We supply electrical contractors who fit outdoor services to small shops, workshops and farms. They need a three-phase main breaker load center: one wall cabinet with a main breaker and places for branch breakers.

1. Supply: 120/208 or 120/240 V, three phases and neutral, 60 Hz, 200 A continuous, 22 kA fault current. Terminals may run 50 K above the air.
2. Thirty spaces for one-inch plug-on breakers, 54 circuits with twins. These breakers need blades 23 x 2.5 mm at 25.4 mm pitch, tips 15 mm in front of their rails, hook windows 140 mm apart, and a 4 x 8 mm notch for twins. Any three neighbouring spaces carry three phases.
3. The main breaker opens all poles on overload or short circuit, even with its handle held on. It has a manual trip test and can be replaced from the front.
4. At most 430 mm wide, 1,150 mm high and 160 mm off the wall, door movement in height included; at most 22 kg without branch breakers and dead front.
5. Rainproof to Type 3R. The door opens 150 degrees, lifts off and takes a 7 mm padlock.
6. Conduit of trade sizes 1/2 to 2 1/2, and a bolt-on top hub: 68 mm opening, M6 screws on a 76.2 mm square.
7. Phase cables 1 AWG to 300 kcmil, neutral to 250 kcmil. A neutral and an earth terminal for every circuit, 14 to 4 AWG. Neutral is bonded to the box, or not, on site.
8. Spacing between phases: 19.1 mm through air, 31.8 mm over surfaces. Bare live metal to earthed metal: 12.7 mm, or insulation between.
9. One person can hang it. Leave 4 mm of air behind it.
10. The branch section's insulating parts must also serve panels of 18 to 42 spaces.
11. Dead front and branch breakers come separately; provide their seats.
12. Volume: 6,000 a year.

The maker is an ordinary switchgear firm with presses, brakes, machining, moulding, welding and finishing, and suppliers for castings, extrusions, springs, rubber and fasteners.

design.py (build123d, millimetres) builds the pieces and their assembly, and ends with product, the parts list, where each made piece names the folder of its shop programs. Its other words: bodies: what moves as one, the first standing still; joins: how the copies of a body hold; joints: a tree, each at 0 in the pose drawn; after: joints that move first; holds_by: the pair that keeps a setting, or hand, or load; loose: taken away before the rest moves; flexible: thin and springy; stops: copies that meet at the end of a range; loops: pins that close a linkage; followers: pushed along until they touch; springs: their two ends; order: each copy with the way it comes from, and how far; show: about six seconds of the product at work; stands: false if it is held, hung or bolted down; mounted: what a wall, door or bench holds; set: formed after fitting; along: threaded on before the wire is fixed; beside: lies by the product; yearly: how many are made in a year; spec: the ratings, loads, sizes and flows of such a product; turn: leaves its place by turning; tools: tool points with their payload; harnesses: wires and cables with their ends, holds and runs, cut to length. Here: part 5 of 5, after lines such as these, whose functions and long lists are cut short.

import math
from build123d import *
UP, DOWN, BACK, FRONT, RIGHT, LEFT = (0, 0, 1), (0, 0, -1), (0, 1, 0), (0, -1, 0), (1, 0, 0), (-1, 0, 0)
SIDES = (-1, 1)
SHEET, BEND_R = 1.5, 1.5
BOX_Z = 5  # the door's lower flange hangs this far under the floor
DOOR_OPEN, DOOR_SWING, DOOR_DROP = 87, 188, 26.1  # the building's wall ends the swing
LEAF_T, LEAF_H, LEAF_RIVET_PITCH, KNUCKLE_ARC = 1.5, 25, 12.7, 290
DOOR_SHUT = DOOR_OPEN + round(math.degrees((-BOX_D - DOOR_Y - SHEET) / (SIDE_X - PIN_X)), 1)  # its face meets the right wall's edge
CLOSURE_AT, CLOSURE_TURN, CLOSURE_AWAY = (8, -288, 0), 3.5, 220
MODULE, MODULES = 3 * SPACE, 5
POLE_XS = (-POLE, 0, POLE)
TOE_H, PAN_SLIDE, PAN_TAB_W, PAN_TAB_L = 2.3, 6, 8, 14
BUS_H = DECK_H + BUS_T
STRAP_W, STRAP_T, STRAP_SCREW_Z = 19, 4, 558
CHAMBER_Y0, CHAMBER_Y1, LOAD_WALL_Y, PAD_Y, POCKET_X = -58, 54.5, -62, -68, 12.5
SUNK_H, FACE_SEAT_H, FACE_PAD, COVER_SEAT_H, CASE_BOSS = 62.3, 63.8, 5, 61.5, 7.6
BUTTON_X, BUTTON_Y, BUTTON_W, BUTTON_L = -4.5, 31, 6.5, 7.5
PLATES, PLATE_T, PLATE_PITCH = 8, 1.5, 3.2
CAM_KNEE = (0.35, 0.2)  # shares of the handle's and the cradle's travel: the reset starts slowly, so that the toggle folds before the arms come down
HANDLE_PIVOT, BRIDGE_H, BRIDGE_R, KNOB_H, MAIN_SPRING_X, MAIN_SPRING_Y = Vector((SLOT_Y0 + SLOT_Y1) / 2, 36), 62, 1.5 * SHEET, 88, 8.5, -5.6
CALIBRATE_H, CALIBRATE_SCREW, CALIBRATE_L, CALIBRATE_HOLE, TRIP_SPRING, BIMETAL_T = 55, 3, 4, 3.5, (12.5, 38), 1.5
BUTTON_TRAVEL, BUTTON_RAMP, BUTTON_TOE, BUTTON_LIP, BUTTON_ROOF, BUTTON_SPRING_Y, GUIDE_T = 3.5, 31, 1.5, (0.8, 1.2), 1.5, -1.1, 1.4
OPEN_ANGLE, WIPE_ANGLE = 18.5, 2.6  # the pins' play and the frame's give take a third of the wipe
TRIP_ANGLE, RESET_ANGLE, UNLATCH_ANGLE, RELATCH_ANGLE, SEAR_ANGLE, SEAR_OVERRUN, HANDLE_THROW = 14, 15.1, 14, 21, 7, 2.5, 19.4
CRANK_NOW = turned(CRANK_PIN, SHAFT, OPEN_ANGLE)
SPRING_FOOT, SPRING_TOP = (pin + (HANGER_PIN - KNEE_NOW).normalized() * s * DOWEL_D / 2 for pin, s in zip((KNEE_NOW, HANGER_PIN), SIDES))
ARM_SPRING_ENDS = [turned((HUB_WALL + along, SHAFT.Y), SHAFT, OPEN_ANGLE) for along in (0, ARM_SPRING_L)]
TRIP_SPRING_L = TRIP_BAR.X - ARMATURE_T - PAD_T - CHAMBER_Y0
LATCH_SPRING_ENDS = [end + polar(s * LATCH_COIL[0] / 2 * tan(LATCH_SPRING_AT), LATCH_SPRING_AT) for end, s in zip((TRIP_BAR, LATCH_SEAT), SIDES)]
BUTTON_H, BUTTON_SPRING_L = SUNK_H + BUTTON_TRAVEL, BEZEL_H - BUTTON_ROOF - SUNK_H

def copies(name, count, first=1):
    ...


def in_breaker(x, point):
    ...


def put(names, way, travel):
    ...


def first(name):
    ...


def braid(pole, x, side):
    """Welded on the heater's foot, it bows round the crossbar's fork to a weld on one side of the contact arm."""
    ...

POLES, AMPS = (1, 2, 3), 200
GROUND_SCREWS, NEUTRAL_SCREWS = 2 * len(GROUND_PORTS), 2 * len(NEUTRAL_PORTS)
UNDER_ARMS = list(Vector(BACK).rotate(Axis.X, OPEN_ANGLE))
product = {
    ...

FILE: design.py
    "loops": [{"between": ["lower links", "crossbar"], "at": in_breaker(0, CRANK_NOW), "axis": RIGHT}],
    "followers": [*[{"joint": f"arm {k}", "between": [f"Contact-{k + 3}", f"Contact-{k}"], "toward": -1} for k in POLES],
                  {"joint": "trip slide", "between": ["Trip slide-1", "Trip button-1"], "toward": -1}],
    "stops": [
        {"joint": "door.turn", "at": DOOR_SHUT, "between": ["Door-1", "Box-1"]},
        {"joint": "door.slide", "at": -DOOR_DROP, "between": ["Hinge leaf-1", "Hinge pin-1"]},
        {"joint": "door.slide", "at": 0, "between": ["Hinge leaf-1", "Door stop screw-1"]},
        {"joint": "cradle", "at": 0, "between": ["Cradle-1", "Frame pin-2"]},
        {"joint": "crossbar", "at": 0, "between": ["Crank pin-1", "Mechanism frame-1"]},
        *[{"joint": "handle", "at": s * HANDLE_THROW, "between": ["Handle-1", "Breaker face-1"]} for s in SIDES],
        {"joint": "trip bar", "at": -SEAR_OVERRUN, "between": ["Armature-2", "Magnet yoke-2"]},
        {"joint": "trip button", "at": 0, "between": ["Trip button-1", "Breaker face-1"]},
        {"joint": "trip button", "at": BUTTON_TRAVEL, "between": ["Trip button-1", "Breaker cover-1"]},
    ],
    # Supply: 120/208 or 120/240 V, three phases and neutral, 200 A, by the installer's cables to the line lugs and the neutral lug.
    # Each phase: lug, line strap, contacts, arm, braid, heater, main strap, bus, stabs. Return: neutral bars, tie bar, neutral lug.
    # The only wiring is a pair of braids in each pole
    "harnesses": [braid(k, x, s) for k, x in zip(POLES, POLE_XS) for s in SIDES],
    "springs": [
        *[{"copy": f"Main spring-{k}", "from": ["upper links", in_breaker(s * MAIN_SPRING_X, SPRING_FOOT)], "to": ["handle", in_breaker(s * MAIN_SPRING_X, SPRING_TOP)]}
          for k, s in enumerate(SIDES, 1)],
        *[{"copy": f"Contact spring-{k}", "from": ["crossbar", in_breaker(x, ARM_SPRING_ENDS[0])], "to": [f"arm {k}", in_breaker(x, ARM_SPRING_ENDS[1])]}
          for k, x in zip(POLES, POLE_XS)],
        {"copy": "Trip spring-1", "from": ["trip bar", in_breaker(TRIP_SPRING[0], (CHAMBER_Y0 + TRIP_SPRING_L, TRIP_SPRING[1]))],
         "to": ["frame", in_breaker(TRIP_SPRING[0], (CHAMBER_Y0, TRIP_SPRING[1]))]},
        {"copy": "Button spring-1", "from": ["frame", in_breaker(BUTTON_X, (BUTTON_Y + BUTTON_SPRING_Y, SUNK_H))],
         "to": ["trip button", in_breaker(BUTTON_X, (BUTTON_Y + BUTTON_SPRING_Y, SUNK_H + BUTTON_SPRING_L))]},
        {"copy": "Latch spring-1", "from": ["trip bar", in_breaker(0, LATCH_SPRING_ENDS[0])], "to": ["trip latch", in_breaker(0, LATCH_SPRING_ENDS[1])]},
    ],
    "order": [
        first("Box-1"), put("Floor-1", DOWN, 40), put("Hood-1", UP, 40),
        put(copies("Hinge pin", 2), LEFT, 20), put(copies("Pin rivet", 2), RIGHT, 20),

        put("Latch-1", DOWN, 20), put("Latch washer-1", DOWN, 20), put("Latch rivet-1", DOWN, 20),
        put(copies("Ground bar", 2), FRONT, 130), put(copies("Ground bar screw", 4), FRONT, 130), put(copies("Wire screw", GROUND_SCREWS), FRONT, 130),
        {"group": "interior", "steps": [
            first("Pan foot-1"), *[put(pan, UP, 50) for pan in copies("Pan module", 4)], put(copies("Neutral bar", 2), UP, 390), put("Pan head-1", UP, 110),
            *[step for k, phase, way in ((2, "B", BACK), (1, "A", FRONT), (3, "C", FRONT)) for step in (
                {"group": f"bus {phase}", "steps": [first(f"Bus {phase}-1"), put(f"Clinch nut-{k}", BACK, 15)]}, put(f"@bus {phase}", way, 100))],
            *[put(plate, BACK, 30) for plate in ("Head insulator-1", *copies("Rear insulator", MODULES)[::-1])], put(copies("Neutral liner", 2), BACK, 30),
            put(copies("Wire screw", NEUTRAL_SCREWS, GROUND_SCREWS + 1), FRONT, 100),
            put(["Neutral lug-1", "Small lug-1"], FRONT, 100), put(copies("Lug washer", 2), FRONT, 100), put(copies("Lug screw", 2), FRONT, 100),
            put(["Neutral set screw-1", "Small set screw-1"], FRONT, 100),
            {"group": "tie", "steps": [first("Tie bar-1"), {"put": ["Tie sleeve-1"], "along": "Tie bar-1"}]},
            put("@tie", FRONT, 100), put(copies("Tie washer", 2), FRONT, 100), put(copies("Tie screw", 2), FRONT, 100), put("Bonding screw-1", FRONT, 100)]},
        {"put": ["@interior"], "path": [[0, 0, PAN_SLIDE], [0, -130, 0]]}, put(copies("Pan screw", 2), FRONT, 130),
        {"group": "breaker", "steps": [
            first("Breaker base-1"),
            *[step for k in POLES for step in (
                {"group": f"line side {k}", "steps": [first(f"Line strap-{k}"), put(f"Contact-{k}", FRONT, 10), put(f"Arc runner-{k}", FRONT, 10),
                                                      put(f"Line lug-{k}", FRONT, 10), put(f"Lock washer-{k + 3}", BACK, 15), put(f"Lug screw-{k + 2}", BACK, 15),
                                                      put(f"Line set screw-{k}", FRONT, 20)]},
                put(f"@line side {k}", FRONT, 60))],
            put(copies("Tapping screw", 6, 5), FRONT, 60),
            {"group": "mechanism", "steps": [
                first("Crank pin-1"), put("Crossbar-1", FRONT, 30),
                # Each pole's braids are welded to its trip element and to its loose arm, in an open fixture
                *[step for k in POLES for step in (
                    {"group": f"pole {k}", "steps": [
                        first(f"Load terminal-{k}"), put(f"Magnet yoke-{k}", BACK, 30), put(f"Clinch nut-{k + 3}", BACK, 20), put(f"Bimetal-{k}", UP, 20),
                        put(copies("Bimetal rivet", 2, 2 * k - 1), UP, 20), put(f"Calibration screw-{k}", DOWN, 10),
                        {"group": f"contact arm {k}", "steps": [first(f"Contact arm-{k}"), put(f"Contact-{k + 3}", UNDER_ARMS, 30)]}, put(f"@contact arm {k}", UP, 30)]},
                    put(f"@pole {k}", BACK, 70), put(f"Arm pin-{k}", LEFT if k == 1 else RIGHT, 60), put(f"Contact spring-{k}", FRONT, 30))],
                put("Lower link-1", LEFT, 10),
                {"group": "toggle", "steps": [first("Cradle-1"), put(copies("Link pin", 2), RIGHT, 10), put("Upper link-1", LEFT, 10), put("Upper link-2", RIGHT, 10),
                                              put("Toggle pin-1", RIGHT, 30), put("Main spring-1", LEFT, 15), put("Main spring-2", RIGHT, 15)]},
                put("@toggle", RIGHT, 10), put("Lower link-2", RIGHT, 10), {"put": ["Mechanism frame-1"], "path": [[0, -2.5, 0], [0, 0, 70]]},
                put("Trip latch-1", RIGHT, 8), put([*copies("Cradle spacer", 2), *copies("Latch spacer", 2)], FRONT, 30), put(copies("Frame pin", 3), RIGHT, 70),
                # Once the knob is on, the main springs are drawn up from the front and hooked over the ends of its hanger pin
                {"group": "handle arm", "steps": [first("Handle arm-1"), put("Reset pin-1", RIGHT, 40)]},
                put("@handle arm", FRONT, 40), {"group": "knob", "steps": [first("Hanger pin-1"), put("Handle-1", FRONT, 20)]}, put("@knob", FRONT, 20)]},
            put("@mechanism", FRONT, 70), put(copies("Load terminal screw", 6), FRONT, 60), put(copies("Frame screw", 4), BACK, 20), put("Screw patch-1", BACK, 10),
            {"group": "trip bar", "steps": [first("Trip bar-1"), put(copies("Armature", 3), UP, 10), put(copies("Armature rivet", 6), DOWN, 10)]},
            put("@trip bar", FRONT, 70), put(["Trip spring-1", "Latch spring-1"], FRONT, 60),
            *[step for k in POLES for step in (
                {"group": f"arc chute {k}", "steps": [first(f"Chute cheek-{2 * k - 1}"), put(copies("Arc plate", PLATES, PLATES * (k - 1) + 1), RIGHT, 10),
                                                      put(f"Chute cheek-{2 * k}", RIGHT, 10)]},
                put(f"@arc chute {k}", FRONT, 90))],
            put(copies("Vent baffle", 3), FRONT, 90), put(copies("Lug barrier", 3), FRONT, 50), put("Breaker cover-1", FRONT, 70), put(copies("Cover screw", 4), FRONT, 60),
            put("Trip slide-1", FRONT, 40), put("Button spring-1", FRONT, 30), put("Trip button-1", FRONT, 30),
            put("Breaker face-1", FRONT, 40), put(copies("Tapping screw", 4), FRONT, 40), put(copies("Lug plug", 3), FRONT, 30), put("Line shield-1", FRONT, 70),
            put(copies("Main strap", 3), DOWN, 40), put(copies("Lock washer", 3, 7), DOWN, 70), put(copies("Terminal screw", 3), FRONT, 80)]},
        put("@breaker", FRONT, 130), put(copies("Breaker screw", 4), FRONT, 130), put(copies("Lock washer", 3), FRONT, 130), put(copies("Strap screw", 3), FRONT, 130),
        {"group": "door", "steps": [first("Door-1"), put(copies("Hinge leaf", 2), BACK, 20), put(copies("Leaf rivet", 4), BACK, 20), put("Door label-1", RIGHT, 30)]},
        {"put": ["@door"], "path": [[0, 0, LEAF_H + 2], [-40, 0, 0]]},
        put("Stop washer-1", BACK, 110), put("Door stop screw-1", LEFT, 20),
        {"group": "closure", "steps": [first("Closure cap-1"), put(["Clamp stud-1", *copies("Closure stud", 4)], DOWN, 30),
                                       put("Closure gasket-1", UP, 20), put("Closure clamp-1", UP, 20)]},
        put("@closure", UP, 30),
    ],
    "show": [
        {"move": {"handle": -CAM_KNEE[0] * HANDLE_THROW, "cradle": CAM_KNEE[1] * RESET_ANGLE, "crossbar": 0, "closure": CLOSURE_AWAY}, "seconds": 0.5},  # reset
        {"move": {"handle": -0.7 * HANDLE_THROW, "cradle": 0.67 * RESET_ANGLE, "crossbar": 0}, "seconds": 0.2},
        {"move": {"handle": -HANDLE_THROW, "cradle": RESET_ANGLE, "crossbar": 0}, "seconds": 0.2},
        {"move": {"trip latch": RELATCH_ANGLE}, "seconds": 0.15},
        {"move": {"trip bar": SEAR_ANGLE}, "seconds": 0.15},
        {"move": {"handle": HANDLE_THROW / 2, "cradle": TRIP_ANGLE, "crossbar": 0, "trip latch": UNLATCH_ANGLE}, "seconds": 0.6},
        {"move": {"handle": HANDLE_THROW, "cradle": TRIP_ANGLE, "crossbar": OPEN_ANGLE}, "seconds": 0.3},  # the toggle snaps shut
        {"move": {"trip button": BUTTON_TRAVEL, "trip bar": -SEAR_OVERRUN}, "seconds": 0.4},  # push to trip
        {"move": {"trip latch": 0}, "seconds": 0.1},
        {"move": {"handle": 0, "cradle": 0, "crossbar": 0, "trip button": 0, "trip bar": 0}, "seconds": 0.3},
        {"move": {"door.slide": -DOOR_DROP}, "seconds": 0.5},
        {"move": {"door.turn": DOOR_OPEN}, "seconds": 2},
        {"move": {"door.slide": 0}, "seconds": 0.6},
        {"move": {"latch": 90}, "seconds": 0.6},
    ],
    "stands": False,
    "mounted": ["Box-1"],
    "beside": ["Closure cap-1"],
    "spec": {
        "volts": 240, "amps": AMPS, "hz": 60, "ka": 22, "cooling": "AN",
        "bil_kv": 6, "watts_lost": 100,  # estimates
        "ip": "IP24",  # Type 3R, with the door shut and the hub closed
        "grams": 18000,
        "mates": [*([strap, "lug M6", [x, -SHEET - BUS_H, BOX_Z + STRAP_SCREW_Z], BACK] for strap, x in zip(copies("Main strap", 3), POLE_XS)),
                  ["Hood-1", "holes 76.2"], ["Box-1", "holes 267"], ["Floor-1", "conduit knockout"],
                  *([f"Bus {phase}-1", "plug-on stab"] for phase in "ABC")],
        "swap": {"pull": FRONT, "grip": "Breaker cover-1", "release": "screws", "live": False, "tools": True},
    },
}
